**Background**

Finishing shops that grind brass tap bodies want to take people away from the belts. They need a floor-mounted six-axis industrial robot arm, supplied with its floor plate and an air gripper. It takes castings from a rack and holds them against grinding belts. The shops run the cells themselves and pay for every repair. The same arm will later carry heavier castings and tools.

**Goals**

- Payload of 50 kg at the tool face, with its centre of mass up to 200 mm ahead of the face and 200 mm off its axis.
- Reach of 2,050 mm from the vertical main axis to the wrist centre, in every direction round the base.
- Top speeds of 175°/s on the three main axes, and 250, 250 and 355°/s on the wrist axes.
- Return to a taught point within ±0.1 mm.
- Roll a casting through 300° at the belt with the gripper's air lines fitted.
- Grip castings of up to 2 kg by round shanks of 28 to 38 mm, and keep hold if the air fails.
- An overrun of the main axis at full speed must not cost a casting or a gearbox.
- A robot taken away for repair must go back to its taught points.

**Constraints**

- 1,500 robots a year, at a build cost of no more than €20,000 each without the control cabinet.
- No more than 620 kg without floor plate and gripper; the foot on a 950 mm square of concrete.
- Tool face to ISO 9409-1-100-6-M8.
- Grinding dust and splashes: wrist IP67, the rest IP54.
- The cabinet supplies three-phase 200 V, and 90, 24 and 5 V DC; the shop supplies air at 6 bar through a 10 mm hose.
- A two-channel safety signal while the arm is over the rack, where people load.

**Design reasoning**

**What 50 kg asks of each axis**

The load's centre can lie 375 mm ahead of the wrist centre and 200 mm aside, so 425 mm away: 50 × 9.81 × 0.425 = 208 N m on J4 and J5. J6 sees 50 × 9.81 × 0.2 = 98 N m. At J2, fully stretched, the payload alone makes 50 × 9.81 × 2.325 = 1,140 N m. The links add about 1.6 kN m.

**Where the motors sit**

| Choice | Taken | What loses, and why |
|---|---|---|
| Wrist motors | Behind the elbow, driving through the forearm | At the wrist, the J5 and J6 motors (10.6 kg) add about 100 N m to J3, which has less than that to spare, and their cables must cross J4 |
| Elbow drive | Motor at the elbow | A parallel link from the shoulder obstructs the elbow's wide swing |
| Reducers | Cycloidal, each with its own main bearing | A planetary head with 3 arcminutes of play moves the wrist 1.8 mm at full reach |
| Gripper air | Outside, on a boom and coiled hose | A hollow wrist frees the roll axes but needs larger hollow reducers; 300° doesn't ask for it, and the cost aim decides |
| Base, turret, lower arm | Cast iron | Weldments need many welding hours and stress relief; aluminium is less stiff and dearer |

The links are 150 mm forward, 870 mm up the lower arm, a 170 mm elbow rise and 1,016 mm of forearm.

**Torque and speed, axis by axis**

Sustained drive torque is motor torque × ratio × 0.75.

| Axis | Needed at rest, N m | Drive, N m | Reducer, N m | Motor at top speed, rpm |
|---|---|---|---|---|
| J1 | none | 2,941 | 1,960 | 3,813 |
| J2 | about 2,700 | 2,902 | 3,136 | 3,763 |
| J3 | about 1,030 | 1,094 | 1,176 | 3,545 |
| J4 | 208 and the head | 345 | 420 | 4,792 |
| J5 | 208 and the head | 328 | 265 | 4,556 |
| J6 | 98 | 243 | 167 | 4,793 |

J2 bears J3's load, the weight that hangs at J3 and beyond, and the lower arm. From J3 outward the robot weighs about 115 kg: J3 reducer 20, four motors 28, J4 reducer 12, elbow housing with gears and fittings 18, forearm with its shafts 12, wrist 22, cables and grease 3. The lower arm with its covers weighs about 77 kg, centred some 340 mm from J2. That makes 1,030 + (115 + 50) × 9.81 × 0.87 + 77 × 9.81 × 0.34 = 2,695 N m. These weights are reckoned from the pieces' volumes and the bought units' weights, so they are still estimates; 5% more in all the links would add about 80 N m.

J1 only accelerates: its 4,900 N m peak brings an estimated 560 kg m² to 175°/s in 0.35 s. J4's main bearing carries the forearm, an estimated 810 N m at rest against 2,000 allowed.

Three motor sizes serve six axes: two of 30 N m, one of 12 and three of 4. There is no second encoder at the joints, for cost. The gears come before the reducers, which divide their play: at J1, 0.16 mm at a 112.5 mm radius, through 34.86:1, is 0.08 mm at full reach.

**Iron below the elbow, aluminium above**

J2 has only about 200 N m to spare, and 20 kg more at the elbow would take 20 × 9.81 × 0.87 = 171 N m of it. So the elbow housing, forearm and wrist are aluminium. The lower arm can stay iron. Its waist is a 144 × 119 mm box with 11 mm walls; J2's whole 7.8 kN m peak over a section modulus of about 194,000 mm³ gives 40 MPa, under half of the 90 MPa or so that even plain grey iron (GJL-200) bears in endless bending. Stiffness, not strength, sets the section.

**Two drives through one forearm**

The J5 shaft runs inside the J6 tube. At 19 mm thick and 601 mm between bearings it whirls at about 6,400 rpm, above its 4,560, so it needs no middle bearing. Splined muffs join both to the wrist and take up the forearm's growth. Inside the wrist, spur and bevel gears turn the drives into the J5 and J6 reducers. The bevel gears are bought, ground and ready.

**A full turn, and a stop that gives**

A fixed block and pin, each 24 mm wide at 207 mm radius, would take 6.6° from each end of a full turn. So a dog hangs on the turret and swings 35° either way before it bears on a cheek; J1 keeps ±180°, with stops at about ±183°. The dog meets a soft steel pin in the base. An overrun holds about ½ × 560 × 3.05² = 2.6 kJ, which bends the pin about 42°. The motor's rotor and any push before the drive cuts out add to that; the pin must be sized for them before release. The owner then changes the pin, with the dog, the switch bracket and the connector panel off.

A cam on the turret swings a limit switch's lever by 50° over the rack. Both contacts are forced open by 40°.

**Wires that twist, and air outside**

The harness rises through a 72 mm bore on J1, follows a duct to the J2 axis, and crosses J3 through a 48 mm bore. Over the joints the wires lie loose, so each twists by itself: about 550 mm on J1. Acetal guides line most of the mouths, and narrow these two bores to 66 and 42 mm. No electric cable crosses the wrist. A check valve on the gripper traps the air if the supply fails.

**How the pieces are made at 1,500 a year**

| Pieces | Material | Process, and what it asks |
|---|---|---|
| Base, turret, lower arm | cast iron | Sand cast with cores, milled; 3 mm stock on machined faces |
| Elbow housing, forearm, wrist castings, duct and its lid, arm cap | aluminium A356 | Sand cast, milled |
| Forearm adapter, head cover, seal ring, lay plate, gripper adapter | aluminium 6061-T6 | Turned, drilled |
| Head plate, hose boom | aluminium 6061-T6 | Milled; sawn from 20 mm square bar |
| Connector panel, hood, guard, brackets, hatch | steel S355 | Laser cut, bent at an inner radius of one thickness |
| Floor plate | steel S235 | Cut, drilled, tapped |
| Spur gears and pinions | 16MnCr5 | Turned, hobbed, case-hardened, ground |
| Long shafts, splined muffs | 42CrMo4 | Turned; splines hobbed or broached |
| Tool flange, fingers, retainers, spacers, cable pipes | steel C45 | Turned or milled |
| Stop pin; stop dog | S355; 450 HB wear steel | Turned; laser cut |
| Cable guides | acetal | Turned |

Sand patterns suit this volume and the cost aim; dies for castings of this size would not be paid back. Motors, reducers, bearings, seals, connectors, valve and gripper are bought.

**Building it, and opening it again**

1. The J1 reducer goes under the turret, and the base under the reducer.
2. The base drops over two dowels on the floor plate, 540 mm apart, one in a hole and one in a slot. They bring a repaired robot back to its place.
3. J2, lower arm, J3, elbow and forearm follow, joined by their reducers.
4. The wrist is built and shimmed on the bench, plugs onto the splines and is held by eight M6 screws. It comes off the same way.
5. The harness is laid, its clips are closed, and the covers go on.

Grease inlets and outlets let fresh grease drive out the old without dismantling.

**Check against the brief**

| Target | Verdict |
|---|---|
| 50 kg payload | Not shown yet: at full stretch J2 needs about 2,700 N m and sustains 2,902, within its reducer's 3,136. J3 is nearer its limit, with about 1,030 of 1,094. Both margins are under a tenth, on estimated weights. The links must be weighed and, if too heavy, lightened or given stronger drives; J4 to J6 have margin |
| 2,050 mm reach | Met: 150 + 870 + √(170² + 1,016²) = 2,050 mm |
| Every direction | Met: ±180° |
| Speeds | The motors turn fast enough: with the wrist axes' coupling, the J6 motor needs 4,880 of its 5,000 rpm. Full load at full speed isn't shown, even for swings of about a second: at full stretch J2's motor must give 27.9 N m at 3,763 rpm, 11 kW against 5.5 rated. The motors of J3 to J5 pass their rated power too, so the makers' short-time curves have to confirm all four |
| ±0.1 mm | To be tested, approaching each point from one side: a reducer's usual arcminute of lost motion is 0.6 mm at full reach |
| 300° roll with air lines | To be tested: the coiled hose is meant to allow half a turn each way, 360° in all |
| Shanks of 28 to 38 mm | Met: the jaws span about 25 to 43 mm |
| Hold on 2 kg, also without air | To be tested |
| Overrun | To be tested; one pin is spent each time |
| Return to taught points | To be tested |
| 1,500 a year, €20,000 | Processes suit the volume; not costed, which suppliers' prices must settle before release. Iron castings, shared motors, single encoders and outside air lines serve the aim |
| 620 kg | Likely, not proven: 560 kg is reckoned, less than a tenth below the limit; the first robot must go on the scales |
| 950 mm square | Met for size: 830 mm plate. Its anchors stand 475 − 385 = 90 mm from the concrete's edge, to be checked against their data sheet |
| ISO tool face | Met: six M8 on 100 mm, 63 mm recess |
| IP67 and IP54 | To be tested |
| Supplies | Met: 200 V motors, 90 V brakes, 24 V valve, 5 V encoders, 10 mm air inlet |
| Rack signal | Not met: there are two positive-break contacts, but one lever works both, and if it breaks, both report the rack clear. Before release, the second channel must get a switch and lever of its own, which costs a longer cam that holds both levers over at once, a wider bracket and more wiring. The levers trip one after the other as J1 turns, which the safety circuit must allow for. The cam suits a rack that the arm serves within about 10° of J1. A wider rack needs a longer cam |

The harness is worst off at J2. It twists about 110° each way in 520 mm, of which only about 120 mm lie on the axis, because duct and arm leave no room for a loop. It needs an endurance test. The gripper suits 2 kg castings only; the 50 kg belong to the tool face.

The model doesn't yet have the second switch and lever for the rack signal. Their place has to be worked out, clear of the stop dog and of the cables at the connector panel, and with it the length of the cam.

design.py (build123d, millimetres) builds the pieces and their assembly, and ends with product, the parts list, where each made piece names the folder of its shop programs. Its other words: bodies: what moves as one, the first standing still; joins: how the copies of a body hold; joints: a tree, each at 0 in the pose drawn; couples: gears, screws, belts and cables; followers: pushed along until they touch; cables: drawn only; order: each copy with the way it comes from, and how far; show: about six seconds of the product at work; stands: false if it is held, hung or bolted down; mounted: what a wall, door or bench holds; pushed: stays until it is moved on; yearly: how many are made in a year; spec: the ratings, loads, sizes and flows of such a product; drives: what moves each axis; tools: tool points with their payload; harnesses: wires and cables with their ends, holds and runs, cut to length. Part 1 of 5:

FILE: design.py
"""Six-axis industrial robot, 50 kg payload and 2,050 mm reach, with floor plate and gripper.

Each link has a frame of its own on its joint: x forward, y to the robot's left, z up.
A place across an axis is a pair of the other two coordinates: (y, z), (x, z) or (x, y).
"""
import math
from collections import defaultdict, namedtuple
from contextlib import contextmanager
from functools import cache, partial

from build123d import *


# ---------------------------------------------------------------- axes and pose
SHOULDER = (150, 565)  # J2 ahead of J1, and above the mounting face
ARM, ELBOW_RISE, FOREARM, FLANGE = 870, 170, 1016, 175
POSE = {"J1": 146, "J2": -22, "J3": -7, "J4": 0, "J5": -102, "J6": 0}
LIMITS = {"J1": (-180, 180), "J2": (-90, 135), "J3": (-80, 237), "J4": (-360, 360), "J5": (-125, 125), "J6": (-360, 360)}
BASE_ON_PLATE = 45

# ---------------------------------------------------------------- shop standards
STOCK = 3  # on machined faces of castings
FIT = 0.04  # play of a spigot in its seat
BOND = 0.03  # play of a bearing that is set in retaining compound
PRESS = 0.02  # interference of a keyed gear that is warmed and shrunk on
SHIM = 0.5  # middle of the shims that set a bevel mesh and its shaft's end play
LEAD, SMALL_LEAD = 0.5, 0.3  # lead-in chamfers
EDGE_BREAK = 0.3  # milled round the open rims of a casting's machined faces, and not drawn
KEYWAY_D10 = 0.06  # a motor pinion's keyway is so much over size (DIN 6885, D10), and still slides over the motor's key when hardened
PITCH = {4: 0.7, 5: 0.8, 6: 1, 8: 1.25, 10: 1.5, 12: 1.75, 16: 2, 20: 2.5}
TAP_DRILL = {4: 3.3, 5: 4.2, 6: 5, 8: 6.8, 10: 8.5, 12: 10.2, 16: 14, 20: 17.5}
CLEARANCE = {4: 4.5, 5: 5.5, 6: 6.6, 8: 9, 10: 11, 12: 13.5, 16: 17.5, 20: 24}
COUNTERBORE = {4: 8, 5: 10, 6: 11, 8: 15, 10: 18, 12: 20, 16: 26, 20: 40}
DRILL_POINT, VEE = 140, 120
DOWELS = {5: (12, 7), 8: (16, 9), 12: (30, 16)}  # length, and how much of it is pressed in
DIAMOND_LANDS, DIAMOND_ANGLE, SLOT_TRAVEL = {5: 1, 8: 1.6}, 60, 1  # a diamond pin's two lands, and its flanks; a dowel's room each way along its slot
SHANK_M6 = 0.01  # interference of a diamond pin's shank; the blind hole over its head keeps it captive
CORD, GROOVE_WIDTH, GROOVE_DEPTH = 2, 3, 1.55  # O-rings and their face grooves
O = (0, 0)


def polar(r, angle, centre=O):
    return (centre[0] + r * math.cos(math.radians(angle)), centre[1] + r * math.sin(math.radians(angle)))


def circle_of(count, pcd, first=0, centre=O, without=()):
    return [polar(pcd / 2, first + k * 360 / count, centre) for k in range(count) if k not in without]


def corners(a0, a1, b0, b1):
    return [(a0, b0), (a1, b0), (a1, b1), (a0, b1)]


def mirrored(half, flip):
    """An outline from one half of it; flip is the coordinate that changes sign."""
    return half + [(-a, b, *r) if flip == 0 else (a, -b, *r) for a, b, *r in reversed(half)]


def shifted(places, by):
    return [(a + by[0], b + by[1]) for a, b in places]


# ---------------------------------------------------------------- drives
# Cycloidal reducers with their main bearings and, but for J6, their output seals. Levels lie along the joint's axis, in the link's frame:
# back (end of the spigot), seat (mounting face), heads (under the case bolts), rim, nose, out (output face).
Reducer = namedtuple("Reducer", "name ratio kg axis d spigot body carrier bore back seat heads rim nose out bolt bolts out_bolts")
HUB_GROUPS = (30, 150, 270)
REDUCERS = {
    "J1": Reducer("hollow cycloidal reducer, RV-200C class, 1960 N m", 34.86, 55.6, "Z", 345, 276, 300, 250, 80, 278, 268, 238, 178, 174, 167,
                  12, circle_of(10, 316, 27), {16: circle_of(9, 190)}),
    "J2": Reducer("cycloidal reducer, RV-320E class, 3136 N m", 129, 44.3, "Y", 325, 270, 276, 235, 46, 5, 55, 80, 80, 93, 125,
                  12, circle_of(16, 302, 11.25), {10: [polar(100, g + 13 * k) for g in HUB_GROUPS for k in range(-2, 3)],
                                                  16: [polar(76, g + k) for g in HUB_GROUPS for k in (-11, 11)]}),
    "J3": Reducer("hollow cycloidal reducer, RV-120C class, 1176 N m", 36.75, 19.5, "Y", 250, 196, 204, 170, 55, 80, 95, 125, 125, 146, 155,
                  8, circle_of(12, 228), {10: circle_of(12, 130, 15)}),
    # Its main bearing carries the forearm: 810 N m at rest with the full load, against 2,000 allowed, and 4,000 in an emergency stop.
    "J4": Reducer("hollow cycloidal reducer, TwinSpin TS 170 H class, 420 N m, tilting 2000 N m", 69, 11.6, "X", 180, 138, 148, 120, 42, 145, 155, 185, 185, 215, 221,
                  6, circle_of(12, 164, 15), {8: circle_of(12, 80, 15)}),
    # A solid-type unit, of which only the input gear is bored, for the cross shaft.
    "J5": Reducer("compact cycloidal reducer, RV-N class, 146 mm, 265 N m", 41, 4.6, "Y", 146, 112, 118, 100, 26, 36, 32, 16, 16, -10, -16,
                  5, circle_of(16, 133, 11.25, without=(7, 8)), {8: circle_of(8, 78, 22.5)}),
    "J6": Reducer("cycloidal reducer 124 mm, 167 N m", 81, 2.6, "Z", 124, 88, 124, 80, 13, -110, -116, -136, -136, -136, -154,
                  5, circle_of(12, 110, 15, without=(8, 9)), {6: circle_of(12, 50, 15)}),
}
R1, R2, R3, R4, R5, R6 = REDUCERS.values()
# Each link is centred on its carrier's rim and clocked by a diamond pin, which is relieved toward the axis and away from it
# Fresh grease goes in on the motor's side, and drives the old out by a way through the carrier
CARRIER_DOWELS = {"J1": (8, polar(95, 20)), "J2": (8, (0, 100)), "J3": (8, (65, 0)), "J4": (8, (53, 0)), "J5": (5, (39, 0)), "J6": (5, (-34, 0))}
GREASE_WAYS, GREASE_WAY = {"J1": (0, 112), "J2": polar(92, 210), "J3": (-76, 0), "J4": (-33, 0), "J6": (34, 0)}, 5
# With an axis at zero, a pin passes the mastering holes of its two links (J1 to J3), or a two-pin gauge enters them (J4 to J6)
ZERO_PIN, GAUGE_PIN = 6, 4

# Servo motors with shaft seals: square flange, spigot, bolt circle, lengths of stator, brake and encoder cap, keyed shaft
Motor = namedtuple("Motor", "name kg square spigot pcd bolt flange stator brake cap_d cap shaft reach key end_screw plug")
LARGE = Motor("AC servo motor 200 V 5.5 kW, 30 N m at stall on 38 A, to 4000 rpm, 90 V brake, absolute encoder",
              28, 174, 114.3, 200, 12, 16, 150, 41, 104, 62, 32, 56, 10, 12, "M40")
MEDIUM = Motor("AC servo motor 200 V 2.5 kW, 12 N m at stall on 15 A, to 4000 rpm, 90 V brake, absolute encoder",
               12, 130, 110, 145, 8, 13, 115, 38, 84, 48, 24, 32, 8, 10, "M23")
SMALL = Motor("AC servo motor 200 V 1 kW, 4 N m at stall on 6.3 A, to 5000 rpm, 450 N at the shaft's end, 90 V brake, absolute encoder",
              5.3, 90, 80, 100, 6, 10, 102, 33, 58, 45, 19, 40, 6, 6, "M17")
MOTOR_PILOT, MOTOR_COLLAR = 3, 4  # height of the spigot, and of the shaft's shoulder

# Gears: module, teeth
Gear = namedtuple("Gear", "module teeth")
J1_PINION, J1_WHEEL = Gear(2.5, 24), Gear(2.5, 90)
J3_PINION, J3_WHEEL = Gear(2, 26), Gear(2, 86)
J4_PINION, J4_WHEEL = Gear(1.5, 30), Gear(1.5, 50)
WRIST_GEAR = Gear(1.5, 40)
MITRE, BEVEL_PINION, BEVEL_WHEEL = Gear(1.5, 20), Gear(2, 15), Gear(2, 40)
BACKLASH = 0.08


def centres(a, b):
    return a.module * (a.teeth + b.teeth) / 2


J1_MOTOR_ANGLE, J3_MOTOR_ANGLE = 225, -12
J1_MOTOR = polar(centres(J1_PINION, J1_WHEEL), J1_MOTOR_ANGLE)
J3_MOTOR = polar(centres(J3_PINION, J3_WHEEL), J3_MOTOR_ANGLE)
OFFSET = centres(WRIST_GEAR, WRIST_GEAR)  # of the wrist motors, the lay shafts and the down shaft
J4_AXIS = (0, ELBOW_RISE)
WRIST_MOTORS = {axis: polar(OFFSET, angle, J4_AXIS) for axis, angle in (("J4", 45), ("J5", 144), ("J6", 250))}
J1_WHEEL_AT, J3_WHEEL_AT, J4_WHEEL_AT, J5_WHEEL_AT = 298, 60, 126, 27.5  # shoulders of the input sleeves
STUB, SHAFT, QUILL, TUBE, BIG_TUBE = 10, 12, 15, 25, 35  # journals of the wrist's shafts and tubes
Key = namedtuple("Key", "width height depth length")  # DIN 6885, with the depth of the keyseat; the tubes take the low form, which spares their walls
KEYS = {STUB: Key(3, 3, 1.8, 12), SHAFT: Key(4, 4, 2.5, 12), **dict.fromkeys([TUBE, BIG_TUBE], Key(5, 3, 1.9, 10))}
END_SCREWS = {STUB: (4, 12, 1.6), SHAFT: (5, 15, 2)}  # thread; outside and thickness of its DIN 7349 washer
# Sealed ball bearings: bore, inner ring, outside, width
BEARINGS = {"6900": (10, 13.8, 22, 6), "6901": (12, 15.8, 24, 6), "6802": (15, 17.9, 24, 5), "6805": (25, 28.8, 37, 7), "6807": (35, 38.8, 47, 7),
            "6813": (65, 71.6, 85, 10), "6818": (90, 98.2, 115, 13)}
# Each centre gear runs between the bearing in its reducer and a second one, which is tight on the sleeve and floats in the casting
(J1_JOURNAL, _, J1_BEARING_D, J1_BEARING_T), J1_BEARING_AT = BEARINGS["6818"], 316
(J3_JOURNAL, _, J3_BEARING_D, J3_BEARING_T), J3_BEARING_AT = BEARINGS["6813"], 45
J1_PILOT, J3_PILOT, END_PLAY = 96, 70, 0.5

# ================================================================ features
ADD, CUT = Mode.ADD, Mode.SUBTRACT
WAYS = {"+X": (1, 0, 0), "-X": (-1, 0, 0), "+Y": (0, 1, 0), "-Y": (0, -1, 0), "+Z": (0, 0, 1), "-Z": (0, 0, -1)}


def point(axis, level, place=O):
    a, b = place
    return {"X": (level, a, b), "Y": (a, level, b), "Z": (a, b, level)}[axis[-1]]


def across(axis, level):
    return {"X": Plane.YZ.offset(level), "Y": Plane.XZ.offset(-level), "Z": Plane.XY.offset(level)}[axis]


def facing(way, level, place=O):
    """A location on a face, with its z along way."""
    return Plane(point(way, level, place), (0, 1, 0) if way[1] == "X" else (1, 0, 0), WAYS[way]).location


def prism(axis, outline, lo, hi, r=0, edge=0, mode=ADD):
    """An extruded outline. r rounds its corners (a third number of a corner overrides it), edge its two rims."""
    with BuildPart(mode=Mode.PRIVATE) as feature:
        with BuildSketch(across(axis, lo)) as sketch:
            Polygon(*[p[:2] for p in outline], align=None)
            for a, b, radius in [(*p, r)[:3] for p in outline]:
                if radius:
                    fillet(sketch.vertices().sort_by_distance((a, b))[0], radius)
        extrude(amount=hi - lo, dir=WAYS["+" + axis])
        if edge:
            rims = feature.edges().group_by(Axis((0, 0, 0), WAYS["+" + axis]))
            fillet(rims[0] + rims[-1], edge)
    return add(feature.part, mode=mode)


def turned(axis, profile, place=O, mode=ADD):
    """A revolved profile of (radius, level) or (radius, level, corner radius)."""
    with BuildPart(mode=Mode.PRIVATE) as feature:
        with BuildSketch(Plane.XZ) as sketch:
            Polygon(*dict.fromkeys(p[:2] for p in profile), align=None)
            for r, level, radius in [p for p in profile if len(p) == 3]:
                fillet(sketch.vertices().sort_by_distance((r, level))[0], radius)
        revolve(axis=Axis.Z)
    return add(facing("+" + axis, 0, place) * feature.part, mode=mode)


def barrel(axis, d, lo, hi, place=O, bore=0, edge=0, mode=ADD):
    rim = [(d / 2, level, edge) if edge else (d / 2, level) for level in (lo, hi)]
    return turned(axis, [(bore / 2, lo), *rim, (bore / 2, hi)], place, mode)


def lofted(axis, rows, ruled=True, mode=ADD):
    """A loft through rounded sections: level, from and to on both other axes, corner radius."""
    with BuildPart(mode=Mode.PRIVATE) as feature:
        for level, a0, a1, b0, b1, r in rows:
            with BuildSketch(across(axis, level)):
                with Locations(((a0 + a1) / 2, (b0 + b1) / 2)):
                    RectangleRounded(a1 - a0, b1 - b0, r)
        loft(ruled=ruled)
    return add(feature.part, mode=mode)


# Machined features. Each is entered from way, at level, at one or more places.
Cut = namedtuple("Cut", "kind note way level places d depth inner", defaults=(0,))


def spot(note, way, level, places, d, inner=0, over=STOCK + 1):
    """A round face, cleared from over above it; inner is left standing, or is open already."""
    return Cut("spot", note, way, level, places, d, over, inner)


def flat(note, way, level, a0, a1, b0, b1, over=STOCK + 1):
    """An open face, milled right across."""
    return Cut("flat", note, way, level, corners(a0, a1, b0, b1), 0, over)


def seat(note, way, level, places, d, depth, cored=0):
    """A fitting bore with a lead-in."""
    return Cut("seat", note, way, level, places, d, depth, cored)


def register(note, way, level, places, d, depth, cored=0):
    """A shallow fitting bore for a spigot that brings its own chamfer."""
    return Cut("register", note, way, level, places, d, depth, cored)


def pocket(note, way, level, places, d, depth, cored=0):
    return Cut("pocket", note, way, level, places, d, depth, cored)


def groove(note, way, level, places, bore):
    """The face groove of an O-ring of that bore."""
    return Cut("groove", note, way, level, places, bore + CORD + GROOVE_WIDTH, GROOVE_DEPTH, bore + CORD - GROOVE_WIDTH)


def back_spot(note, way, level, places, d):
    """A seat on the far side of a flange, which a disc cutter enters from the rim."""
    return Cut("back", note, way, level, places, d, STOCK + 1)


def vee(note, way, level, start, end, depth):
    """A straight groove of a pointed mill."""
    return Cut("vee", note, way, level, [start, end], 2 * depth * math.tan(math.radians(VEE / 2)), depth)


def keyseat(d, z):
    width, _, depth, length = KEYS[d]
    return Cut("slot", "keyseat", "+X", d / 2, [(0, z - (length - width) / 2), (0, z + (length - width) / 2)], width, depth)


def drilled(note, way, level, places, d, depth):
    return Cut("drill", note, way, level, places, d, depth)


def reamed(note, way, level, places, d, depth):
    return Cut("ream", note, way, level, places, d, depth, d - 0.2)


def tapped(note, way, level, places, d, depth):
    return Cut("tap", note, way, level, places, d, depth, TAP_DRILL[d])


def dowel_hole(note, way, level, places, d, pressed=False):
    length, held = DOWELS[d]
    return reamed(note, way, level, places, d, held if pressed else length - held + 1)


def dowel_slot(note, way, level, place, toward, d):
    """A dowel that only clocks a piece stands in a slot, which points at the pilot or the other dowel. It is milled out from a drilled hole."""
    hole, angle = dowel_hole(note, way, level, [place], d), math.degrees(math.atan2(toward[1] - place[1], toward[0] - place[0]))
    return [drilled(note, way, level, [place], hole.inner, pilot_depth(hole)), Cut("fitting slot", note, way, level, circle_of(2, 2 * SLOT_TRAVEL, angle, place), d, hole.depth)]


def gauge_hole(way, level, place):
    return reamed("mastering hole", way, level, [place], GAUGE_PIN, 5)


def pilot_depth(cut):
    return cut.depth + {"tap": 2 * PITCH.get(cut.d, 0), "ream": 1, "drill": 0}[cut.kind]


def cut_profile(cut):
    r, inner, depth = cut.d / 2, cut.inner / 2, cut.depth
    if cut.kind == "spot":
        return corners(inner, r, 0, depth)
    if cut.kind in ("pocket", "register", "groove", "back"):
        return corners(inner if cut.kind == "groove" else 0, r, -depth, 0)
    if cut.kind == "seat":
        return [(0, -depth), (r, -depth), (r, -LEAD), (r + LEAD, 0), (0, 0)]
    pilot, end = inner or r, pilot_depth(cut)
    return [(0, -end - pilot / math.tan(math.radians(DRILL_POINT / 2))), (pilot, -end), (pilot, -depth), (r, -depth), (r, 0), (0, 0)]


def machine(cuts):
    tools = []
    for cut in cuts:
        if cut.kind == "flat":
            tools.append(prism(cut.way[1], cut.places, *sorted((cut.level, cut.level + sum(WAYS[cut.way]) * cut.depth)), mode=Mode.PRIVATE))
        elif cut.kind == "vee":
            start, end = (Vector(point(cut.way, cut.level, place)) for place in cut.places)
            with BuildSketch(Plane(start, WAYS[cut.way], end - start)) as section:
                Polygon((-cut.depth, 0), (0, -cut.d / 2), (0, cut.d / 2), align=None)
            tools += [extrude(section.sketch, (end - start).length),
                      facing(cut.way, cut.level, cut.places[1]) * turned("Z", [(0, -cut.depth), (cut.d / 2, 0), (0, 0)], mode=Mode.PRIVATE)]
        elif cut.kind in ("slot", "fitting slot"):
            with BuildSketch(across(cut.way[1], cut.level)) as slot:
                SlotArc(Edge.make_line(*cut.places), cut.d)
            tools.append(extrude(slot.sketch, -cut.depth, dir=WAYS[cut.way], mode=Mode.PRIVATE))
        else:
            tool = turned("Z", cut_profile(cut), mode=Mode.PRIVATE)
            tools += [facing(cut.way, cut.level, place) * tool for place in cut.places]
    if tools:
        add(tools, mode=CUT)


def threads_of(cuts):
    return [{"male": False, "d": c.d, "pitch": PITCH[c.d], "from": point(c.way, c.level, p), "to": point(c.way, c.level - sum(WAYS[c.way]) * c.depth, p)}
            for c in cuts if c.kind == "tap" for p in c.places]


def stepped(outside, inside=(), lead=LEAD):
    """The two contours of a turned piece, from steps (diameter, from, to), with every outer corner chamfered."""
    def contour(steps, sign):
        points = []
        for k, (d, z0, z1) in enumerate(steps):
            r = d / 2
            proud = [not 0 <= n < len(steps) or sign * (d - steps[n][0]) > 2 * lead for n in (k - 1, k + 1)]
            points += [(r - sign * lead, z0), (r, z0 + lead)] if d and proud[0] else [(r, z0)]
            points += [(r, z1 - lead), (r - sign * lead, z1)] if d and proud[1] else [(r, z1)]
        return points
    return contour(outside, 1), contour(inside or [(0, outside[0][1], outside[-1][2])], -1)


def lathe_body(contours):
    turned("Z", contours[0] + contours[1][::-1])


# Sheet metal. A leaf is an outline with holes (x, y, d), windows, and folds (from, to, angle, leaf) on its edges.
# Outlines run anticlockwise; a folded leaf starts at "to", with x back along the edge and y away from it.
Leaf = namedtuple("Leaf", "outline holes folds windows", defaults=((), (), ()))


def fold_frame(start, end):
    return Pos(*end) * Rot(0, 0, math.degrees(math.atan2(start[1] - end[1], start[0] - end[0])))


def fold_centre(fold, t):
    """How high over the leaf's underside the fold's axis lies. The inner radius is one thickness."""
    return 2 * t if fold[2] > 0 else -t


def past_fold(fold, t):
    """Where a folded leaf lies on its parent."""
    return fold_frame(*fold[:2]) * Pos(0, 0, fold_centre(fold, t)) * Rot(fold[2], 0, 0) * Pos(0, 0, -fold_centre(fold, t))


def folded(leaf, t, at=Location()):
    with BuildSketch(at) as blank:
        Polygon(*leaf.outline, align=None)
        for window in leaf.windows:
            Polygon(*window, align=None, mode=CUT)
        for x, y, d in leaf.holes:
            with Locations((x, y)):
                Circle(d / 2, mode=CUT)
    extrude(blank.sketch, t, dir=Plane(at).z_dir)
    for fold in leaf.folds:
        edge = at * fold_frame(*fold[:2])
        with BuildSketch(edge * Rot(90, 0, 0)) as section:
            Rectangle(math.dist(*fold[:2]), t, align=Align.MIN)
        revolve(section.sketch, Axis((edge * Pos(0, 0, fold_centre(fold, t))).position, Plane(edge).x_dir * fold[2]), abs(fold[2]))
        folded(fold[3], t, at * past_fold(fold, t))


def holes(places, d):
    return [(*place, d) for place in places]


def flank(module, teeth, dedendum):
    """Root, then three points of an involute flank of 20 degrees, as (radius, half the tooth's angle)."""
    pitch = module * teeth / 2
    base, root, tip = pitch * math.cos(math.radians(20)), pitch - dedendum * module, pitch + module
    involute = lambda r: math.tan(math.acos(base / r)) - math.acos(base / r)
    half = lambda r: math.degrees((math.pi * module / 2 - BACKLASH) / (2 * pitch) + involute(pitch) - involute(r))
    start = max(base, root + 0.25 * module)
    return [(root, half(start) + math.degrees(0.1 * module / root)), *[(r, half(r)) for r in (start, pitch, tip)]]


def tooth_gap(module, teeth, dedendum=1.25):
    """One side of the gap that lies on the x axis, from the root out past the tip."""
    side = [polar(r, 180 / teeth - half) for r, half in flank(module, teeth, dedendum)]
    return side + [(side[-1][0] + module / 2, side[-1][1] + module / 3)]


def gap_sketch(side, plane=Plane.XY):
    other = [(x, -y) for x, y in side]
    with BuildSketch(plane) as gap:
        with BuildLine():
            Polyline(side[1], side[0], other[0], other[1])
            ThreePointArc(*other[1:4])
            Polyline(other[3], other[4], side[4], side[3])
            ThreePointArc(*side[3:0:-1])
        make_face()
    return gap.sketch


def tip_d(gear):
    return gear.module * (gear.teeth + 2) - 0.05


def spur_teeth(gear, z0, z1):
    """Cuts the teeth; one of them lies on the x axis."""
    gap = extrude(gap_sketch(tooth_gap(*gear), Plane.XY.offset(z0)), z1 - z0, dir=(0, 0, 1), mode=Mode.PRIVATE)
    with PolarLocations(0, gear.teeth, 180 / gear.teeth):
        add(gap, mode=CUT)


def bevel_cone(gear, mate):
    """Pitch angle, cone distance and teeth of the equal spur gear. The apex is the origin; the gear lies below it."""
    angle = math.atan2(gear.teeth, mate.teeth)
    return angle, gear.module * math.hypot(gear.teeth, mate.teeth) / 2, gear.teeth / math.cos(angle)


def bevel_corner(gear, mate, inward, height):
    """(radius, z) of a point inward of the heel, at a height over the pitch cone that is counted in modules."""
    angle, cone, _ = bevel_cone(gear, mate)
    size, h = 1 - inward / cone, height * gear.module
    return (round(size * (cone * math.sin(angle) + h * math.cos(angle)), 2), round(size * (h * math.sin(angle) - cone * math.cos(angle)), 2))


def bevel_section(gear, mate, inward):
    """The plane square to the pitch cone, and one side of the tooth gap in it."""
    angle, cone, teeth = bevel_cone(gear, mate)
    along, size = Vector(math.sin(angle), 0, -math.cos(angle)), 1 - inward / cone
    side = [(size * (x - gear.module * teeth / 2), size * y) for x, y in tooth_gap(gear.module, teeth, 1.12)]
    return Plane(along * cone * size, (math.cos(angle), 0, math.sin(angle)), along), side


def bevel_teeth(gear, mate, width):
    ends = [gap_sketch(*bevel_section(gear, mate, inward)[::-1]).face() for inward in (-1.5, width + 1.5)]
    gap = loft(ends, ruled=True, mode=Mode.PRIVATE)
    with PolarLocations(0, gear.teeth, 180 / gear.teeth):
        add(gap, mode=CUT)


def key_top(bore, width):
    return bore / 2 + {3: 1.2, 4: 1.5, 5: 1.1, 6: 2.5, 8: 3, 10: 3}[width]  # DIN 6885


def keyway(bore, width, z0, z1, over=0):
    prism("Z", corners(0, key_top(bore, width) + 0.3, -(width + over) / 2, (width + over) / 2), z0, z1, mode=CUT)


def shaft_key(d, width, z0, z1):
    prism("Z", corners(d / 2 - 2, key_top(d, width), (FIT - width) / 2, (width - FIT) / 2), z0, z1)


def motor_bolts(motor, place, turn=0):
    return circle_of(4, motor.pcd, 45 + turn, place)


def ring_bore(reducer):
    return reducer.spigot + 6


def case_seat(reducer, way, place, thread, cored):
    """What takes a reducer's case: spigot bore, O-ring groove and bolt circle."""
    return [seat("reducer seat", way, reducer.seat, [place], reducer.spigot, abs(reducer.back - reducer.seat) + 1, cored),
            groove("O-ring groove", way, reducer.seat, [place], ring_bore(reducer)),
            tapped("reducer case bolts", way, reducer.seat, shifted(reducer.bolts, place), reducer.bolt, thread)]


def carrier_dowel(axis, way, centre=O, pressed=False):
    d, at = CARRIER_DOWELS[axis]
    return dowel_hole("carrier dowel", way, REDUCERS[axis].out, shifted([at], centre), d, pressed)


def grease_way(axis, way, depth, centre=O):
    return drilled("grease way", way, REDUCERS[axis].out, shifted([GREASE_WAYS[axis]], centre), GREASE_WAY, depth)


def grease_port(way, level, places, depth):
    return [tapped("grease plug", way, level, places, 6, 10), drilled("grease port", way, level, places, GREASE_WAY, depth)]


# ================================================================ floor plate and base
PLATE_SIDE, PLATE_T, PLATE_CORNER, ANCHOR_PITCH, ANCHOR_HOLE = 830, 22, 20, 385, 20
ANCHORS = [(a * ANCHOR_PITCH, b * ANCHOR_PITCH) for a in (-1, 0, 1) for b in (-1, 0, 1) if a or b]
FOOT_BOLTS, FOOT_T, PLATE_EARTH = corners(-137, 202, -200, 200), 26, (340, -398)
BASE_DOWELS = [(-176, -214), (214, 160)]  # one in a hole and one in a slot, they bring the robot back to its taught points


def on_plate(places):
    return [polar(math.hypot(x, y), math.degrees(math.atan2(y, x)) + BASE_ON_PLATE) for x, y in places]


PLATE_CUTS = [tapped("base bolts", "+Z", PLATE_T, on_plate(FOOT_BOLTS), 20, PLATE_T + 6), dowel_hole("base dowels", "+Z", PLATE_T, on_plate(BASE_DOWELS), 12, pressed=True),
              tapped("earth stud", "+Z", PLATE_T, [PLATE_EARTH], 6, PLATE_T + 3)]


def make_floor_plate():
    with BuildPart() as plate:
        with BuildSketch():
            RectangleRounded(PLATE_SIDE, PLATE_SIDE, PLATE_CORNER)
            with Locations(*ANCHORS):
                Circle(ANCHOR_HOLE / 2, mode=CUT)
        extrude(amount=PLATE_T)
        chamfer(plate.faces().sort_by(Axis.Z)[-1].outer_wire().edges(), LEAD)
        machine(PLATE_CUTS)
    return plate.part


BASE_PLAN = mirrored([(265, 120), (168, 158), (168, 235), (-68, 235), (-90, 150), (-215, 150)], 1)
BASE_ROOM = mirrored([(249, 109), (152, 147), (152, 219), (-56, 219), (-78, 134), (-180, 134)], 1)
BOX_END = mirrored([(248, 8), (248, 133), (165, 198)], 0)
BOX_ROOM = mirrored([(230, 26), (230, 124), (158, 180)], 0)
BASE_TOP, BASE_CEILING, BOX_TOP, PANEL_X = 172, 140, 198, -285
BASE_THROAT = 72  # the cored way up to the J1 cable pipe
PANEL_SCREWS = mirrored([(80, 17), (238, 18), (239, 127), (160, 189)], 0)
SWITCH_SCREWS = [(-262, -35), (-262, 125)]
# The harness's first clip and its earth bar both face the panel's opening, through which they are tightened
CLAMP_SCREWS, CLAMP_SEAT, EARTH_SCREWS, EARTH_X = [(50, 36), (36, 58)], 132, [(-164, 153), (-68, 153)], -211
J1_OUTLET = ("+Y", 206, [(0, 152)])
STOP_PIN_AT, PIN_D, PIN_TIP_D, PIN_FOOT, PIN_ROOT, PIN_TIP, PIN_WALL = (-207, 0), 40, 24, 105, 165, 246, 18
STOP_PIN = ([(PIN_D / 2 - 1.1, PIN_FOOT), (PIN_D / 2 - 0.1, PIN_FOOT + 1), (PIN_D / 2 - 0.1, PIN_ROOT + 10), (PIN_TIP_D / 2, PIN_TIP - 1), (PIN_TIP_D / 2 - 1, PIN_TIP)],
            [(0, PIN_FOOT), (0, PIN_TIP)])
PIN_TROUGH, TROUGH_WALL = mirrored([(26, PIN_ROOT + STOCK), (68, BOX_TOP + 10)], 0), mirrored([(32, PIN_ROOT - 10), (76, BOX_TOP - 4)], 0)
PIN_SCREW = ("-X", STOP_PIN_AT[0] - PIN_D / 2 - PIN_WALL, [(0, (PIN_FOOT + PIN_ROOT) / 2)])
RIM_HOLES, ZERO_BLOCK = 196, 195  # radius of the holes in the turret's rim; top of the block under them
J1_ZERO, ZERO_BLOCK_AT = polar(RIM_HOLES, -45), polar(RIM_HOLES + 8, -45)
BASE_EYES, EYE_SEAT, EYE_TOP, BOX_THREAD = mirrored([(150, 220), (-228, 232)], 1), 155, 157, (-238, -104)
SIDE_PAD, EYE_BLOCK, SIDE_THREADS, BLOCK_THREADS = 239, 249, [(-8, 108), (136, 108)], [(-236, 112), (-236, 50)]  # for fork pockets, on both sides
RING_BOSS = -78  # the angle of a low boss at the foot of the J1 reducer
BASE_THREADS = mirrored([(222, 70), (-20, 200)], 1)  # hold the casting on the mill's plate, and are then plugged
J1_COLLAR, J3_COLLAR, COLLAR_T = 90, 65, 3  # of the cable pipes, trapped under the carriers
BASE_JIG_CUTS = [
    tapped("fixture threads", "+Z", 160, BASE_THREADS, 8, 42),
    tapped("grease plug", *J1_OUTLET, 10, 13),
    drilled("grease port", *J1_OUTLET, TAP_DRILL[10], 97),
    *[tapped("fork pocket threads", way, sum(WAYS[way]) * level, at, 10, 12) for way in ("+Y", "-Y") for level, at in ((SIDE_PAD, SIDE_THREADS), (EYE_BLOCK, BLOCK_THREADS))],
]
BASE_CUTS = [
    flat("mounting face", "-Z", 0, -220, 270, -245, 245),
    spot("carrier bolt seats", "-Z", BASE_CEILING, R1.out_bolts[16], COUNTERBORE[16]),
    spot("clamp plate seats", "-Z", CLAMP_SEAT, CLAMP_SCREWS, 22),
    tapped("clamp plate screws", "-Z", CLAMP_SEAT, CLAMP_SCREWS, 6, 14),
    dowel_hole("dowel", "-Z", 0, BASE_DOWELS[:1], 12),
    *dowel_slot("dowel slot", "-Z", 0, BASE_DOWELS[1], BASE_DOWELS[0], 12),
    spot("top face", "+Z", BASE_TOP, [O], 352, 60),
    seat("carrier seat", "+Z", BASE_TOP, [O], R1.carrier, BASE_TOP - R1.out, 60),
    pocket("pipe collar", "+Z", R1.out, [O], J1_COLLAR + 2, COLLAR_T + 0.2, 60),
    drilled("carrier bolts", "+Z", R1.out, R1.out_bolts[16], CLEARANCE[16], 30),
    carrier_dowel("J1", "+Z"),
    grease_way("J1", "+Z", 14),
    spot("mastering block", "+Z", ZERO_BLOCK, [ZERO_BLOCK_AT], 68),
    reamed("mastering hole", "+Z", ZERO_BLOCK, [J1_ZERO], ZERO_PIN, 12),
    tapped("equipment thread", "+Z", BOX_TOP, [BOX_THREAD], 10, 10),
    spot("stop pin face", "+Z", PIN_ROOT, [STOP_PIN_AT], PIN_D + 4),
    spot("stop pin socket", "+Z", PIN_FOOT, [STOP_PIN_AT], PIN_D, over=PIN_ROOT - PIN_FOOT),
    spot("foot bolt seats", "+Z", FOOT_T, FOOT_BOLTS, COUNTERBORE[20]),
    drilled("foot bolts", "+Z", FOOT_T, FOOT_BOLTS, CLEARANCE[20], FOOT_T + 1),
    flat("switch pad", "+Z", BOX_TOP + 2, -277, -228, -60, 150),
    tapped("switch bracket screws", "+Z", BOX_TOP + 2, SWITCH_SCREWS, 6, 12),
    flat("panel face", "-X", PANEL_X, -260, 260, 4, 205),
    tapped("panel screws", "-X", PANEL_X, PANEL_SCREWS, 6, 12),
    spot("earth bar seats", "-X", EARTH_X, EARTH_SCREWS, 22),
    tapped("earth bar screws", "-X", EARTH_X, EARTH_SCREWS, 6, 14),
    tapped("stop pin screw", *PIN_SCREW, 8, PIN_WALL + 4),
]
EYE_CUTS = [spot("eye bolt seats", "+Z", EYE_SEAT, BASE_EYES, 40, over=10),  # for the 30 mm collar of a DIN 580 M12
            tapped("eye bolt threads", "+Z", EYE_SEAT, BASE_EYES, 12, 24)]


@cache
def cast_base():
    with BuildPart(mode=Mode.PRIVATE) as room:
        prism("Z", BASE_ROOM, -10, 150, r=10)
        turned("Z", [(0, -10), (320, -10), (320, 100), (190, BASE_CEILING - 2), (0, BASE_CEILING - 2)], mode=Mode.INTERSECT)
        prism("X", BOX_ROOM, -300, -205, r=8)
        prism("X", corners(-132, 132, 30, 136), -210, -160, r=12)
        turned("Z", [(0, 130), (56, 130), (BASE_THROAT / 2, 156, 15), (BASE_THROAT / 2, 180), (0, 180)])
    with BuildPart() as base:
        prism("Z", BASE_PLAN, -STOCK, 170, r=14)
        turned("Z", [(0, -STOCK), (330, -STOCK), (330, 114), (170, 162), (0, 162)], mode=Mode.INTERSECT)
        prism("Z", corners(-200, 236, -240, 240), -STOCK, FOOT_T + 2, r=22)
        barrel("Z", R1.d, 130, BASE_TOP + STOCK)
        prism("X", BOX_END, PANEL_X - STOCK, -190, r=10)
        prism("Z", corners(-275, -230, -56, 146), BOX_TOP - 5, BOX_TOP + 2 + STOCK, r=8)
        add(Rot(0, 0, RING_BOSS) * prism("Z", corners(160, 190, -24, 24), 145, BASE_TOP - 1, r=6, edge=3, mode=Mode.PRIVATE))
        for lo in (SIDE_PAD - 14, -SIDE_PAD):
            prism("Y", corners(-22, 150, 20, 120), lo, lo + 14, r=8, edge=3)
        prism("Z", circle_of(4, 66, 0, ZERO_BLOCK_AT), 139, ZERO_BLOCK + STOCK, r=5)
        barrel("Y", 26, 160, J1_OUTLET[1] + 2, *J1_OUTLET[2])
        barrel("Y", 21, J1_OUTLET[1], 245, *J1_OUTLET[2], mode=CUT)
        for x, y in BASE_EYES:
            if x > 0:
                prism("Z", shifted(corners(-16, 16, -16, 16), (x, y)), 8, EYE_TOP, r=8)
            else:
                prism("Z", shifted(corners(-28, 28, -17, 17), (x, y)), 8, EYE_TOP, r=5)
        add(room.part, mode=CUT)
        barrel("Z", PIN_D + 2 * PIN_WALL, PIN_FOOT - 12, PIN_ROOT + STOCK, STOP_PIN_AT, edge=4)
        prism("X", mirrored([(39, PIN_FOOT - 12), (56, 150)], 0), -212, -164, r=6, edge=4)
        prism("X", TROUGH_WALL, -242, -195, r=4)
        prism("X", PIN_TROUGH, -230, -180, r=4, mode=CUT)
        barrel("Z", PIN_D - 2 * STOCK, PIN_FOOT + STOCK, BOX_TOP, STOP_PIN_AT, mode=CUT)
        for place in CLAMP_SCREWS:
            barrel("Z", 18, CLAMP_SEAT - STOCK, 150, place)
        for place in EARTH_SCREWS:
            barrel("X", 18, EARTH_X - STOCK, -200, place)
        for place in BASE_EYES:
            barrel("Z", 26, 104, EYE_SEAT - 4, place)
    return base.part


def finished(casting, cuts):
    with BuildPart() as piece:
        add(casting)
        machine(cuts)
    return piece.part


def make_base():
    return finished(cast_base(), BASE_JIG_CUTS + BASE_CUTS + EYE_CUTS)


# The panel's own x and y are the base's y and z. Its sockets are rectangular heavy-duty housings of the B series.
PANEL_T = 4
POWER_SOCKET, SIGNAL_SOCKET = (-95, 106), (-160, 84)
BATTERY, AIR_INLET, SWITCH_GLAND = (74, 92), (160, 146), (-45, 160)
SOCKETS, BATTERY_SCREWS = {POWER_SOCKET: "24 B", SIGNAL_SOCKET: "16 B", (152, 76): "10 B", (206, 76): "10 B"}, [(-43, 0), (43, 0)]
SOCKET_SIZES = {"10 B": 83, "16 B": 103, "24 B": 130}  # between the screws


def socket_outline(size, width, more=0):
    return corners(-width / 2, width / 2, -(SOCKET_SIZES[size] + more) / 2, (SOCKET_SIZES[size] + more) / 2)


PANEL = Leaf(mirrored([(242, 9), (247, 14), (247, 132), (164, 197)], 0), holes(PANEL_SCREWS, CLEARANCE[6]) + holes([AIR_INLET, SWITCH_GLAND], 12.5),
             windows=[shifted(socket_outline(size, 35, -17), at) for at, size in SOCKETS.items()] + [shifted(corners(-37, 37, -42, 42), BATTERY)])
PANEL_CUTS = [tapped("socket and battery box screws", "+Z", PANEL_T,
                     [p for at, size in SOCKETS.items() for p in shifted(socket_outline(size, 32), at)] + shifted(BATTERY_SCREWS, BATTERY), 4, PANEL_T + 2)]


def sheet_piece(leaf, t):
    with BuildPart() as piece:
        folded(leaf, t)
    return piece.part


def make_connector_panel():
    with BuildPart() as panel:
        folded(PANEL, PANEL_T)
        chamfer(panel.faces().sort_by(Axis.Z)[0].outer_wire().edges(), LEAD)
        machine(PANEL_CUTS)
    return panel.part


BRACKET_T = 3
SWITCH_FIXINGS, SWITCH_FOLD = [(-30, 222), (-30, 248)], -236
SWITCH_BRACKET = Leaf(corners(-274, SWITCH_FOLD, -55, 145), holes(SWITCH_SCREWS, CLEARANCE[6]), [
    ((SWITCH_FOLD, -55), (SWITCH_FOLD, 145), 90, Leaf([(0, 0), (200, 0), (200, 50), (194, 56), (20, 56), (0, 40)],
                                        holes([(145 - y, z - BOX_TOP - 2 - 2 * BRACKET_T) for y, z in SWITCH_FIXINGS], CLEARANCE[4]), windows=[corners(22, 112, 12, 40)]))])


def make_switch_bracket():
    return sheet_piece(SWITCH_BRACKET, BRACKET_T)


# The clamp plate hangs from the base's ceiling, and holds the harness low on the J1 axis
TRUNK, BRANCH, BOOT_T, CLIP_REACH, CLIP_BAND = 26, 17, 1, 23, 2  # the harness across, below and above the turret; the cloth of its boots; its clips
TRUNK_RISE, CLAMP_CLIP_Z, CLINCH_HOLE = TRUNK / 2 + CLIP_BAND + 0.5, 84, 8.7
CLAMP_FOLD, CLAMP_DROP = TRUNK_RISE + 2 * BRACKET_T, CLAMP_SEAT - 2 * BRACKET_T - CLAMP_CLIP_Z
CLAMP_PLATE = Leaf(corners(CLAMP_FOLD, 60, 24, 68), holes(CLAMP_SCREWS, CLEARANCE[6]), [
    ((CLAMP_FOLD, 68), (CLAMP_FOLD, 24), -90, Leaf([(0, 0), (44, 0), (44, 14), (12, CLAMP_DROP + 12), (-13, CLAMP_DROP + 12), (-13, CLAMP_DROP - 10), (0, 14)],
                                                   holes([(CLIP_REACH - 24, CLAMP_DROP)], CLINCH_HOLE)))])


def make_clamp_plate():
    return sheet_piece(CLAMP_PLATE, BRACKET_T)


# ================================================================ turret
DRUM_TOP, DECK, J2_MOTOR_Y = 353, 358, -26
DRUM = [(0, R1.seat - STOCK), (203, R1.seat - STOCK), (203, 282, 4), (186, 292, 10), (184, DRUM_TOP, 9), (0, DRUM_TOP)]
NECK = [(284, 70, 200, -85, 44, 25), (350, 62, 212, -100, 48, 25), (410, 60, 245, -98, 48, 25), (466, 58, 282, -90, 48, 25)]
NECK_WINDOW = [(88, 368), (188, 368), (236, 444), (88, 444)]
BUMPERS, BUMPER_Y = [(215, 362), (-54, 550)], 50
POST_D, POST_HIGH, POST_WEB = 42, 36, 15  # steel posts stop J2 and J3 about 2.5 degrees past each end
STOP_POST = stepped([(POST_D, 0, POST_HIGH)], [(22, 0, POST_WEB), (33, POST_WEB, POST_HIGH)])
DUCT_SCREWS, GUARD_SCREWS = [(-112, 118), (-12, 118), (-12, 146)], [(-146, 12), (-146, 38), (-43, 73)]
J1_PLUGS, PLUG_SEAT, PLUG_SPOT = [polar(162, 48), polar(162, 86)], 351, 20
J2_PLUGS = [(34, 600), (34, 530)]
HOOD_SCREWS = [(105, 682), (195, 682), (264, 620), (264, 510)]
J1_SEAL = (80, 100, 10)
TURRET_THREADS = [polar(RIM_HOLES, a) for a in (*range(45, 180, 15), 285, 300)]
EAR, EAR_Y = [(70, 400), (-60, 490), (-84, 560), (0, 596), (70, 596)], 20  # carries the rear post
RISE_CLIP = (CLIP_REACH, 636)  # holds the harness high over the J1 pipe
SHOULDER_BOSSES = [*motor_bolts(LARGE, SHOULDER), *HOOD_SCREWS, *J2_PLUGS, RISE_CLIP]
J2_ZERO, ZERO_PAD = (36, 177), [(156, 715), (172, 751), (206, 751), (250, 685)]
PIPE_COLLAR, PIPE_COLLAR_D = 360, 100  # the deck rises round the cable pipe, under the guide's brim, so that no dirt reaches the seal
# The J1 stop dog hangs on the turret's front. The stop pin swings it against one cheek or the other, 3 degrees past each end of the full turn
DOG_PIVOT, DOG_X, DOG_T, DOG_LENGTH, DOG_HUB, DOG_NOSE, DOG_SWING, DOG_BOLT = (0, 305), 192, 20, 90, 20, 12, 35, (20, 40)
DOG_PLAY = 1.2  # under the screw's head: the dog keeps the rolled faces of its plate, which may be 0.8 over size
DOG_FLANK = DOG_SWING - math.degrees(math.asin((DOG_HUB - DOG_NOSE) / DOG_LENGTH))
DOG_ROOM = mirrored([*[polar(down, DOG_FLANK - 90, polar(DOG_HUB, DOG_FLANK, DOG_PIVOT)) for down in (62, 12)], (23, 329)], 0)
CHEEKS = mirrored([polar(215, 9), polar(214, 19), polar(180, 30)], 1)
# The switch cam rises gently on the side that runs against the lever, and its crest is round about J1
CAM_R, CAM_LEVELS = 234, (R1.seat + 1, 280)
CAM = [polar(190, 13), polar(213, 13), polar(245, 31), polar(201, 44), polar(190, 44)]
DRUM_PAD, DRUM_PAD_ANGLE = corners(-42, 42, 306, 340), 61  # a raised field on the drum's left side
TURRET_CUTS = [
    tapped("rim threads", "+Z", 292, TURRET_THREADS, 8, 32),
    spot("reducer face", "-Z", R1.seat, [O], 440, 255),
    *case_seat(R1, "-Z", O, 24, 266),
    spot("bearing boss", "-Z", J1_BEARING_AT - 1, [O], 146, 100),
    seat("centre gear bearing seat", "-Z", J1_BEARING_AT - 1, [O], J1_BEARING_D, 1 + J1_BEARING_T + END_PLAY, 100),
    seat("pipe seal seat", "-Z", 332, [O], J1_SEAL[1], 13, 80),
    reamed("J1 mastering hole", "-Z", R1.seat, [J1_ZERO], ZERO_PIN, 22),
    spot("J1 motor face", "+Z", DECK, [J1_MOTOR], 146, 60),
    spot("J1 motor feet", "+Z", DECK, motor_bolts(LARGE, J1_MOTOR, 45), 36),
    seat("J1 motor seat", "+Z", DECK, [J1_MOTOR], LARGE.spigot, MOTOR_PILOT + 1, 60),
    groove("J1 motor O-ring", "+Z", DECK, [J1_MOTOR], 122),
    tapped("J1 motor screws", "+Z", DECK, motor_bolts(LARGE, J1_MOTOR, 45), 12, 17),
    spot("duct and guard seats", "+Z", DECK, DUCT_SCREWS + GUARD_SCREWS, 26),
    tapped("duct and guard screws", "+Z", DECK, DUCT_SCREWS + GUARD_SCREWS, 6, 13),
    spot("shoulder face", "+Y", R2.seat, [SHOULDER], 344, 250),
    *case_seat(R2, "+Y", SHOULDER, 24, 260),
    spot("bumper seats", "+Y", BUMPER_Y, BUMPERS, 62),
    tapped("stop post bolts", "+Y", BUMPER_Y, BUMPERS, 20, 40),
    reamed("J2 mastering hole", "+Y", 52, shifted([J2_ZERO], SHOULDER), ZERO_PIN, 34),
    spot("J2 motor face", "-Y", J2_MOTOR_Y, [SHOULDER], 146, 50),
    spot("J2 motor, hood, plug and clip seats", "-Y", J2_MOTOR_Y, SHOULDER_BOSSES, 36),
    seat("J2 motor seat", "-Y", J2_MOTOR_Y, [SHOULDER], LARGE.spigot, MOTOR_PILOT + 1, 50),
    groove("J2 motor O-ring", "-Y", J2_MOTOR_Y, [SHOULDER], 122),
    tapped("J2 motor screws", "-Y", J2_MOTOR_Y, motor_bolts(LARGE, SHOULDER), 12, 17),
    tapped("hood and clip screws", "-Y", J2_MOTOR_Y, [*HOOD_SCREWS, RISE_CLIP], 6, 13),
    tapped("J2 grease plugs", "-Y", J2_MOTOR_Y, J2_PLUGS, 10, 13),
    drilled("J2 grease ways", "-Y", J2_MOTOR_Y, J2_PLUGS, 6, 28),
    spot("J1 grease plug seats", "+Z", PLUG_SEAT, J1_PLUGS, PLUG_SPOT),
    tapped("J1 grease plugs", "+Z", PLUG_SEAT, J1_PLUGS, 10, 13),
    drilled("J1 grease ways", "+Z", PLUG_SEAT, J1_PLUGS, 6, 24),
    spot("stop dog seat", "+X", DOG_X, [DOG_PIVOT], 42),
    tapped("stop dog bolt", "+X", DOG_X, [DOG_PIVOT], 16, 45),
    register("its shoulder", "+X", DOG_X, [DOG_PIVOT], DOG_BOLT[0], DOG_BOLT[1] - DOG_T - DOG_PLAY),
]


@cache
def cast_turret():
    with BuildPart() as turret:
        turned("Z", DRUM)
        add(Rot(0, 0, DRUM_PAD_ANGLE) * prism("X", DRUM_PAD, 170, 200, r=4, mode=Mode.PRIVATE) & barrel("Z", 377, 300, DECK, mode=Mode.PRIVATE))
        prism("Z", CHEEKS, R1.seat - STOCK, 300, r=5)
        add(prism("Z", CAM, *CAM_LEVELS, mode=Mode.PRIVATE) & barrel("Z", 2 * CAM_R, *CAM_LEVELS, mode=Mode.PRIVATE))
        turned("Z", [(0, 286), (55, 286), (118, 316, 8), (118, 352, 6), (0, 352)], J1_MOTOR)
        lofted("Z", NECK, ruled=False)
        prism("Y", [(70, 400), (236, 400), (306, 512), (70, 512)], -16, 46, edge=8)
        turned("Y", [(0, -18), (168, -18, 16), (168, R2.seat + STOCK), (0, R2.seat + STOCK)], SHOULDER)
        prism("Y", EAR, EAR_Y, BUMPER_Y - 2, r=12, edge=3)
        prism("Y", ZERO_PAD, 20, 52, r=6, edge=3)
        prism("Y", [(290, 545), (332, 524), (326, 504), (280, 490)], -14, 20, r=5, edge=3)
        for place, back in zip(BUMPERS, (-10, EAR_Y - 4)):
            barrel("Y", 58, back, BUMPER_Y + STOCK, place)
        barrel("Z", PIPE_COLLAR_D, 340, PIPE_COLLAR)
        prism("X", DOG_ROOM, DOG_X - 3, 240, mode=CUT)
        barrel("X", 36, DOG_X - 6, DOG_X + STOCK, DOG_PIVOT)
        barrel("Z", 140, 340, DECK + STOCK, J1_MOTOR)
        barrel("Y", 140, J2_MOTOR_Y - STOCK, -10, SHOULDER)
        for place in motor_bolts(LARGE, J1_MOTOR, 45):
            barrel("Z", 30, 340, DECK + STOCK, place)
        for place in DUCT_SCREWS + GUARD_SCREWS:
            barrel("Z", 22, 340, DECK + STOCK, place)
        for place in SHOULDER_BOSSES:
            barrel("Y", 30, J2_MOTOR_Y - STOCK, -10, place)
        # gear rooms and cable way
        boss = J1_BEARING_AT - 1 - STOCK
        turned("Z", [(0, 260), (135, 260), (135, 332, 8), (70, 332, 3), (68, boss), (54, boss), (54, 332), (44, 332), (44, 365), (0, 365)], mode=CUT)
        barrel("Z", 72, 280, 365, J1_MOTOR, mode=CUT)
        for x, y in J1_PLUGS:
            barrel("Z", 56, 304, 328, (0.88 * x, 0.88 * y), edge=6, mode=CUT)
        turned("Y", [(0, -35), (30, -35), (30, 0), (132, 0, 3), (132, 62), (0, 62)], SHOULDER, mode=CUT)
        prism("Y", NECK_WINDOW, -110, -20, r=14, mode=CUT)
    return turret.part


def make_turret():
    return finished(cast_turret(), TURRET_CUTS)


DOG_BORE = DOG_BOLT[0] + 0.3


def make_stop_dog():
    ends, taper = (((0, 0), DOG_HUB), ((0, -DOG_LENGTH), DOG_NOSE)), DOG_FLANK - DOG_SWING
    with BuildPart() as dog:
        with BuildSketch():
            with BuildLine():
                hub, nose = (polar(r, taper, centre) for centre, r in ends)
                Line(nose, hub)
                ThreePointArc(hub, (0, DOG_HUB), (-hub[0], hub[1]))
                Line((-hub[0], hub[1]), (-nose[0], nose[1]))
                ThreePointArc((-nose[0], nose[1]), (0, -DOG_LENGTH - DOG_NOSE), nose)
            make_face()
            Circle(DOG_BORE / 2, mode=CUT)
        extrude(amount=DOG_T)
    return dog.part


# The hood over the J2 motor lies top down: its own y is the turret's -y.
HOOD_T, HOOD_TOP = 3, 668
HOOD_ROOT, HOOD_KNEE, HOOD_END = 2 * HOOD_T - J2_MOTOR_Y, 204, 296
HOOD_FRONT = HOOD_KNEE - 1 - HOOD_ROOT

HOOD = Leaf([(58, HOOD_ROOT), (244, HOOD_ROOT), (244, HOOD_KNEE), (194, HOOD_END), (58, HOOD_END)], folds=[
    ((80, HOOD_ROOT), (220, HOOD_ROOT), -90, Leaf(corners(0, 140, 0, 23), holes([(220 - x, z - HOOD_TOP - HOOD_T) for x, z in HOOD_SCREWS[:2]], CLEARANCE[6]))),
    ((244, HOOD_ROOT), (244, HOOD_KNEE - 1), 90, Leaf([(0, 0), (HOOD_FRONT, 0), (HOOD_FRONT, 192), (40, 192), (0, 158)], folds=[
        ((HOOD_FRONT, 24), (HOOD_FRONT, 170), -90, Leaf(corners(0, 146, 0, 23), holes([(z - 492, x - 244 - 3 * HOOD_T) for x, z in HOOD_SCREWS[2:]], CLEARANCE[6])))])),
    ((244, HOOD_KNEE), (194, HOOD_END), 90, Leaf(corners(0, math.hypot(50, HOOD_END - HOOD_KNEE), 0, 158))),
    ((193, HOOD_END), (58, HOOD_END), 90, Leaf(corners(0, 135, 0, 158)))])


def make_motor_hood():
    return sheet_piece(HOOD, HOOD_T)


# The guard round the cable loop: its own x and y are the turret's x and z.
GUARD_Y, GUARD_CLIPS = 56, [(-133, 551), (-127, 450)]
GUARD_FOOT = DECK + 2 * BRACKET_T
GUARD = Leaf([(-162, 440), (-60, 440), (-60, GUARD_FOOT), (-26, GUARD_FOOT), (-26, 474), (-90, 474), (-90, 600), (-102, 612), (-162, 612)], holes(GUARD_CLIPS, CLEARANCE[6]), [
    ((-60, GUARD_FOOT), (-26, GUARD_FOOT), -90, Leaf(corners(0, 34, 0, 26), holes([(-26 - x, y - GUARD_Y - BRACKET_T) for x, y in GUARD_SCREWS[2:]], CLEARANCE[6]))),
    ((-162, 612), (-162, 440), 90, Leaf([(0, 0), (172, 0), (172, 50), (-76, 50), (-76, 3), (0, 3)], folds=[
        ((-76, 50), (-76, 3), 90, Leaf(corners(0, 47, 0, 28), holes([(GUARD_Y - 9 - y, x + 162) for x, y in GUARD_SCREWS[:2]], CLEARANCE[6])))]))],
    [corners(-122, -110, 556, 598)])


def make_cable_guard():
    return sheet_piece(GUARD, BRACKET_T)


# The duct takes the cables round the outside of the lower arm to the J2 axis.
DUCT_BACK, DUCT_SPLIT, LID_TOP, LID_RIM = 286, 312, 346, 6
DUCT_PLAN = [(-30, 340, 10), (224, 592, 58), (136, 678, 58), (-104, 446, 12), (-104, 364, 10)]
DUCT_ROOM = [(-34, 358, 8), (202, 592, 42), (136, 656, 42), (-89, 439, 8), (-89, 376, 8)]
LID_CROWN = [(-33, 353), (182, 566), (178, 612), (134, 632), (104, 630), (-30, 501), (-31, 489), (-66, 455), (-78, 455), (-93, 441), (-93, 373)]
LID_ROOM = [(-34, 359), (176, 568), (173, 608), (133, 626), (106, 624), (-25, 499), (-26, 487), (-64, 450), (-76, 450), (-88, 439), (-88, 377)]
LID_SCREWS = [(24, 403), (166, 543), (178, 626), (86, 620), (-62, 477), (-70, 359)]
DUCT_CLIP, DUCT_CLIP_Y, DUCT_MOUTH, MOUTH_D, MOUTH_Y = (-20, 456), 297, (144, 579), 60, 295
DUCT_CUTS = [
    flat("lid face", "+Y", DUCT_SPLIT, -110, 210, 335, 665),
    tapped("lid screws", "+Y", DUCT_SPLIT, LID_SCREWS, 5, 12),
    spot("clip seat", "+Y", DUCT_CLIP_Y, [DUCT_CLIP], 26),
    tapped("clip screw", "+Y", DUCT_CLIP_Y, [DUCT_CLIP], 6, 14),
    spot("cable guide face", "+Y", MOUTH_Y, [DUCT_MOUTH], MOUTH_D + 8, 20, over=DUCT_SPLIT - MOUTH_Y),
    register("cable guide seat", "+Y", MOUTH_Y, [DUCT_MOUTH], MOUTH_D, MOUTH_Y - DUCT_BACK + 1, MOUTH_D - 2 * STOCK),
    flat("foot", "-Z", DECK, -128, 4, 100, 162),
    drilled("foot screws", "-Z", DECK, DUCT_SCREWS, CLEARANCE[6], 12),
]


@cache
def cast_cable_duct():
    with BuildPart() as duct:
        prism("Y", DUCT_PLAN, DUCT_BACK, DUCT_SPLIT + STOCK)
        prism("Y", corners(-98, -26, 364, 442), 105, DUCT_BACK + 2, r=14)
        prism("Z", corners(-124, 0, 106, 158), DECK - STOCK, DECK + 10, r=8)
        prism("Y", DUCT_ROOM, DUCT_BACK + 7, 320, mode=CUT)
        prism("Y", corners(-90, -34, 374, 434), 100, 300, r=12, mode=CUT)
        barrel("Y", MOUTH_D + 7, DUCT_BACK + 3, MOUTH_Y + STOCK, DUCT_MOUTH)
        barrel("Y", MOUTH_D - 2 * STOCK, 280, 300, DUCT_MOUTH, mode=CUT)
        barrel("Y", 20, DUCT_BACK + 3, DUCT_CLIP_Y + STOCK, DUCT_CLIP)
    return duct.part


def make_cable_duct():
    return finished(cast_cable_duct(), DUCT_CUTS)


LID_CUTS = [flat("joint face", "-Y", DUCT_SPLIT, -110, 210, 335, 665),
            drilled("screws", "-Y", DUCT_SPLIT, LID_SCREWS, CLEARANCE[5], 8),
            spot("screw seats", "+Y", DUCT_SPLIT + LID_RIM, LID_SCREWS, COUNTERBORE[5], over=30)]


@cache
def cast_duct_lid():
    with BuildPart() as lid:
        prism("Y", DUCT_PLAN, DUCT_SPLIT - STOCK, DUCT_SPLIT + LID_RIM + 2)
        prism("Y", LID_CROWN, DUCT_SPLIT - 2, LID_TOP, r=10, edge=6)
        prism("Y", LID_ROOM, 300, LID_TOP - 5, r=6, edge=3, mode=CUT)
    return lid.part


def make_duct_lid():
    return finished(cast_duct_lid(), LID_CUTS)


# ================================================================ lower arm
HUB_FACE, HUB_FLOOR, CONE_END, HATCH_Y, HEAD_FACE, HEAD_FLOOR, HEAD_RIM = 96, 150, 283, 275, 150, 175, 236
# Only the long-bed machine takes the arm, so the carriers' seats are cored, relieved to a short register, and jig-ground to H7
J3_AXIS, HUB_RELIEF, HUB_REGISTER = (0, ARM), 120, 8
BEAM = [(112, -72, 72, 132, 274, 16), (300, -73, 73, 138, 274, 18), (650, -72, 72, 142, 261, 18), (742, -99, 99, 153, 235, 12)]
BEAM_ROOM = [(132, -60, 60, 152, 262, 10), (300, -62, 62, 149, 263, 10), (650, -61, 61, 153, 250, 10), (765, -78, 78, 177, 219, 10)]
WINGS = [(28, -139, 139, 99, 174, 10), (100, -122, 122, 99, 188, 14), (170, -104, 104, 104, 204, 18), (240, -86, 86, 120, 222, 20), (318, -68, 68, 142, 240, 20)]
HEAD_PLAN = [(-102, 738, 6), (102, 738, 6), (102, ARM + 102, 101.5), (-102, ARM + 102, 101.5)]
HEAD_ROOM = [(-82, 762, 14), (82, 762, 14), (82, ARM + 82, 81.5), (-82, ARM + 82, 81.5)]
STOP_LUG = [(20, 167), (51.5, 167), (98, 288), (20, 288)]
HATCH_SCREWS = corners(-56, 56, 142, 266)
CAP_SCREWS = [polar(92, a, J3_AXIS) for a in (22, 72, 108, 158)] + [(-92, 826), (92, 826)]
CAP_LOW_SCREWS, CAP_PLUG = mirrored([(89, 751), (59, 746)], 0), (-54, 903)
J3_POST, J3_ZERO, J3_OUTLET = (64, 717), (90, -98), ("-X", -102, [(165, ARM)])
ARM_CLIP, ARM_CLIP_Y, HUB_PLUG = (22, 225), 206, polar(124, -22)
ARM_THREADS = [(-22, 200), (-22, 240), (-60, 775), (60, 775)]  # hold the casting on the mill's plate, and are then plugged
CONE_GUIDE, CONE_GUIDE_LENGTH = 90, 24
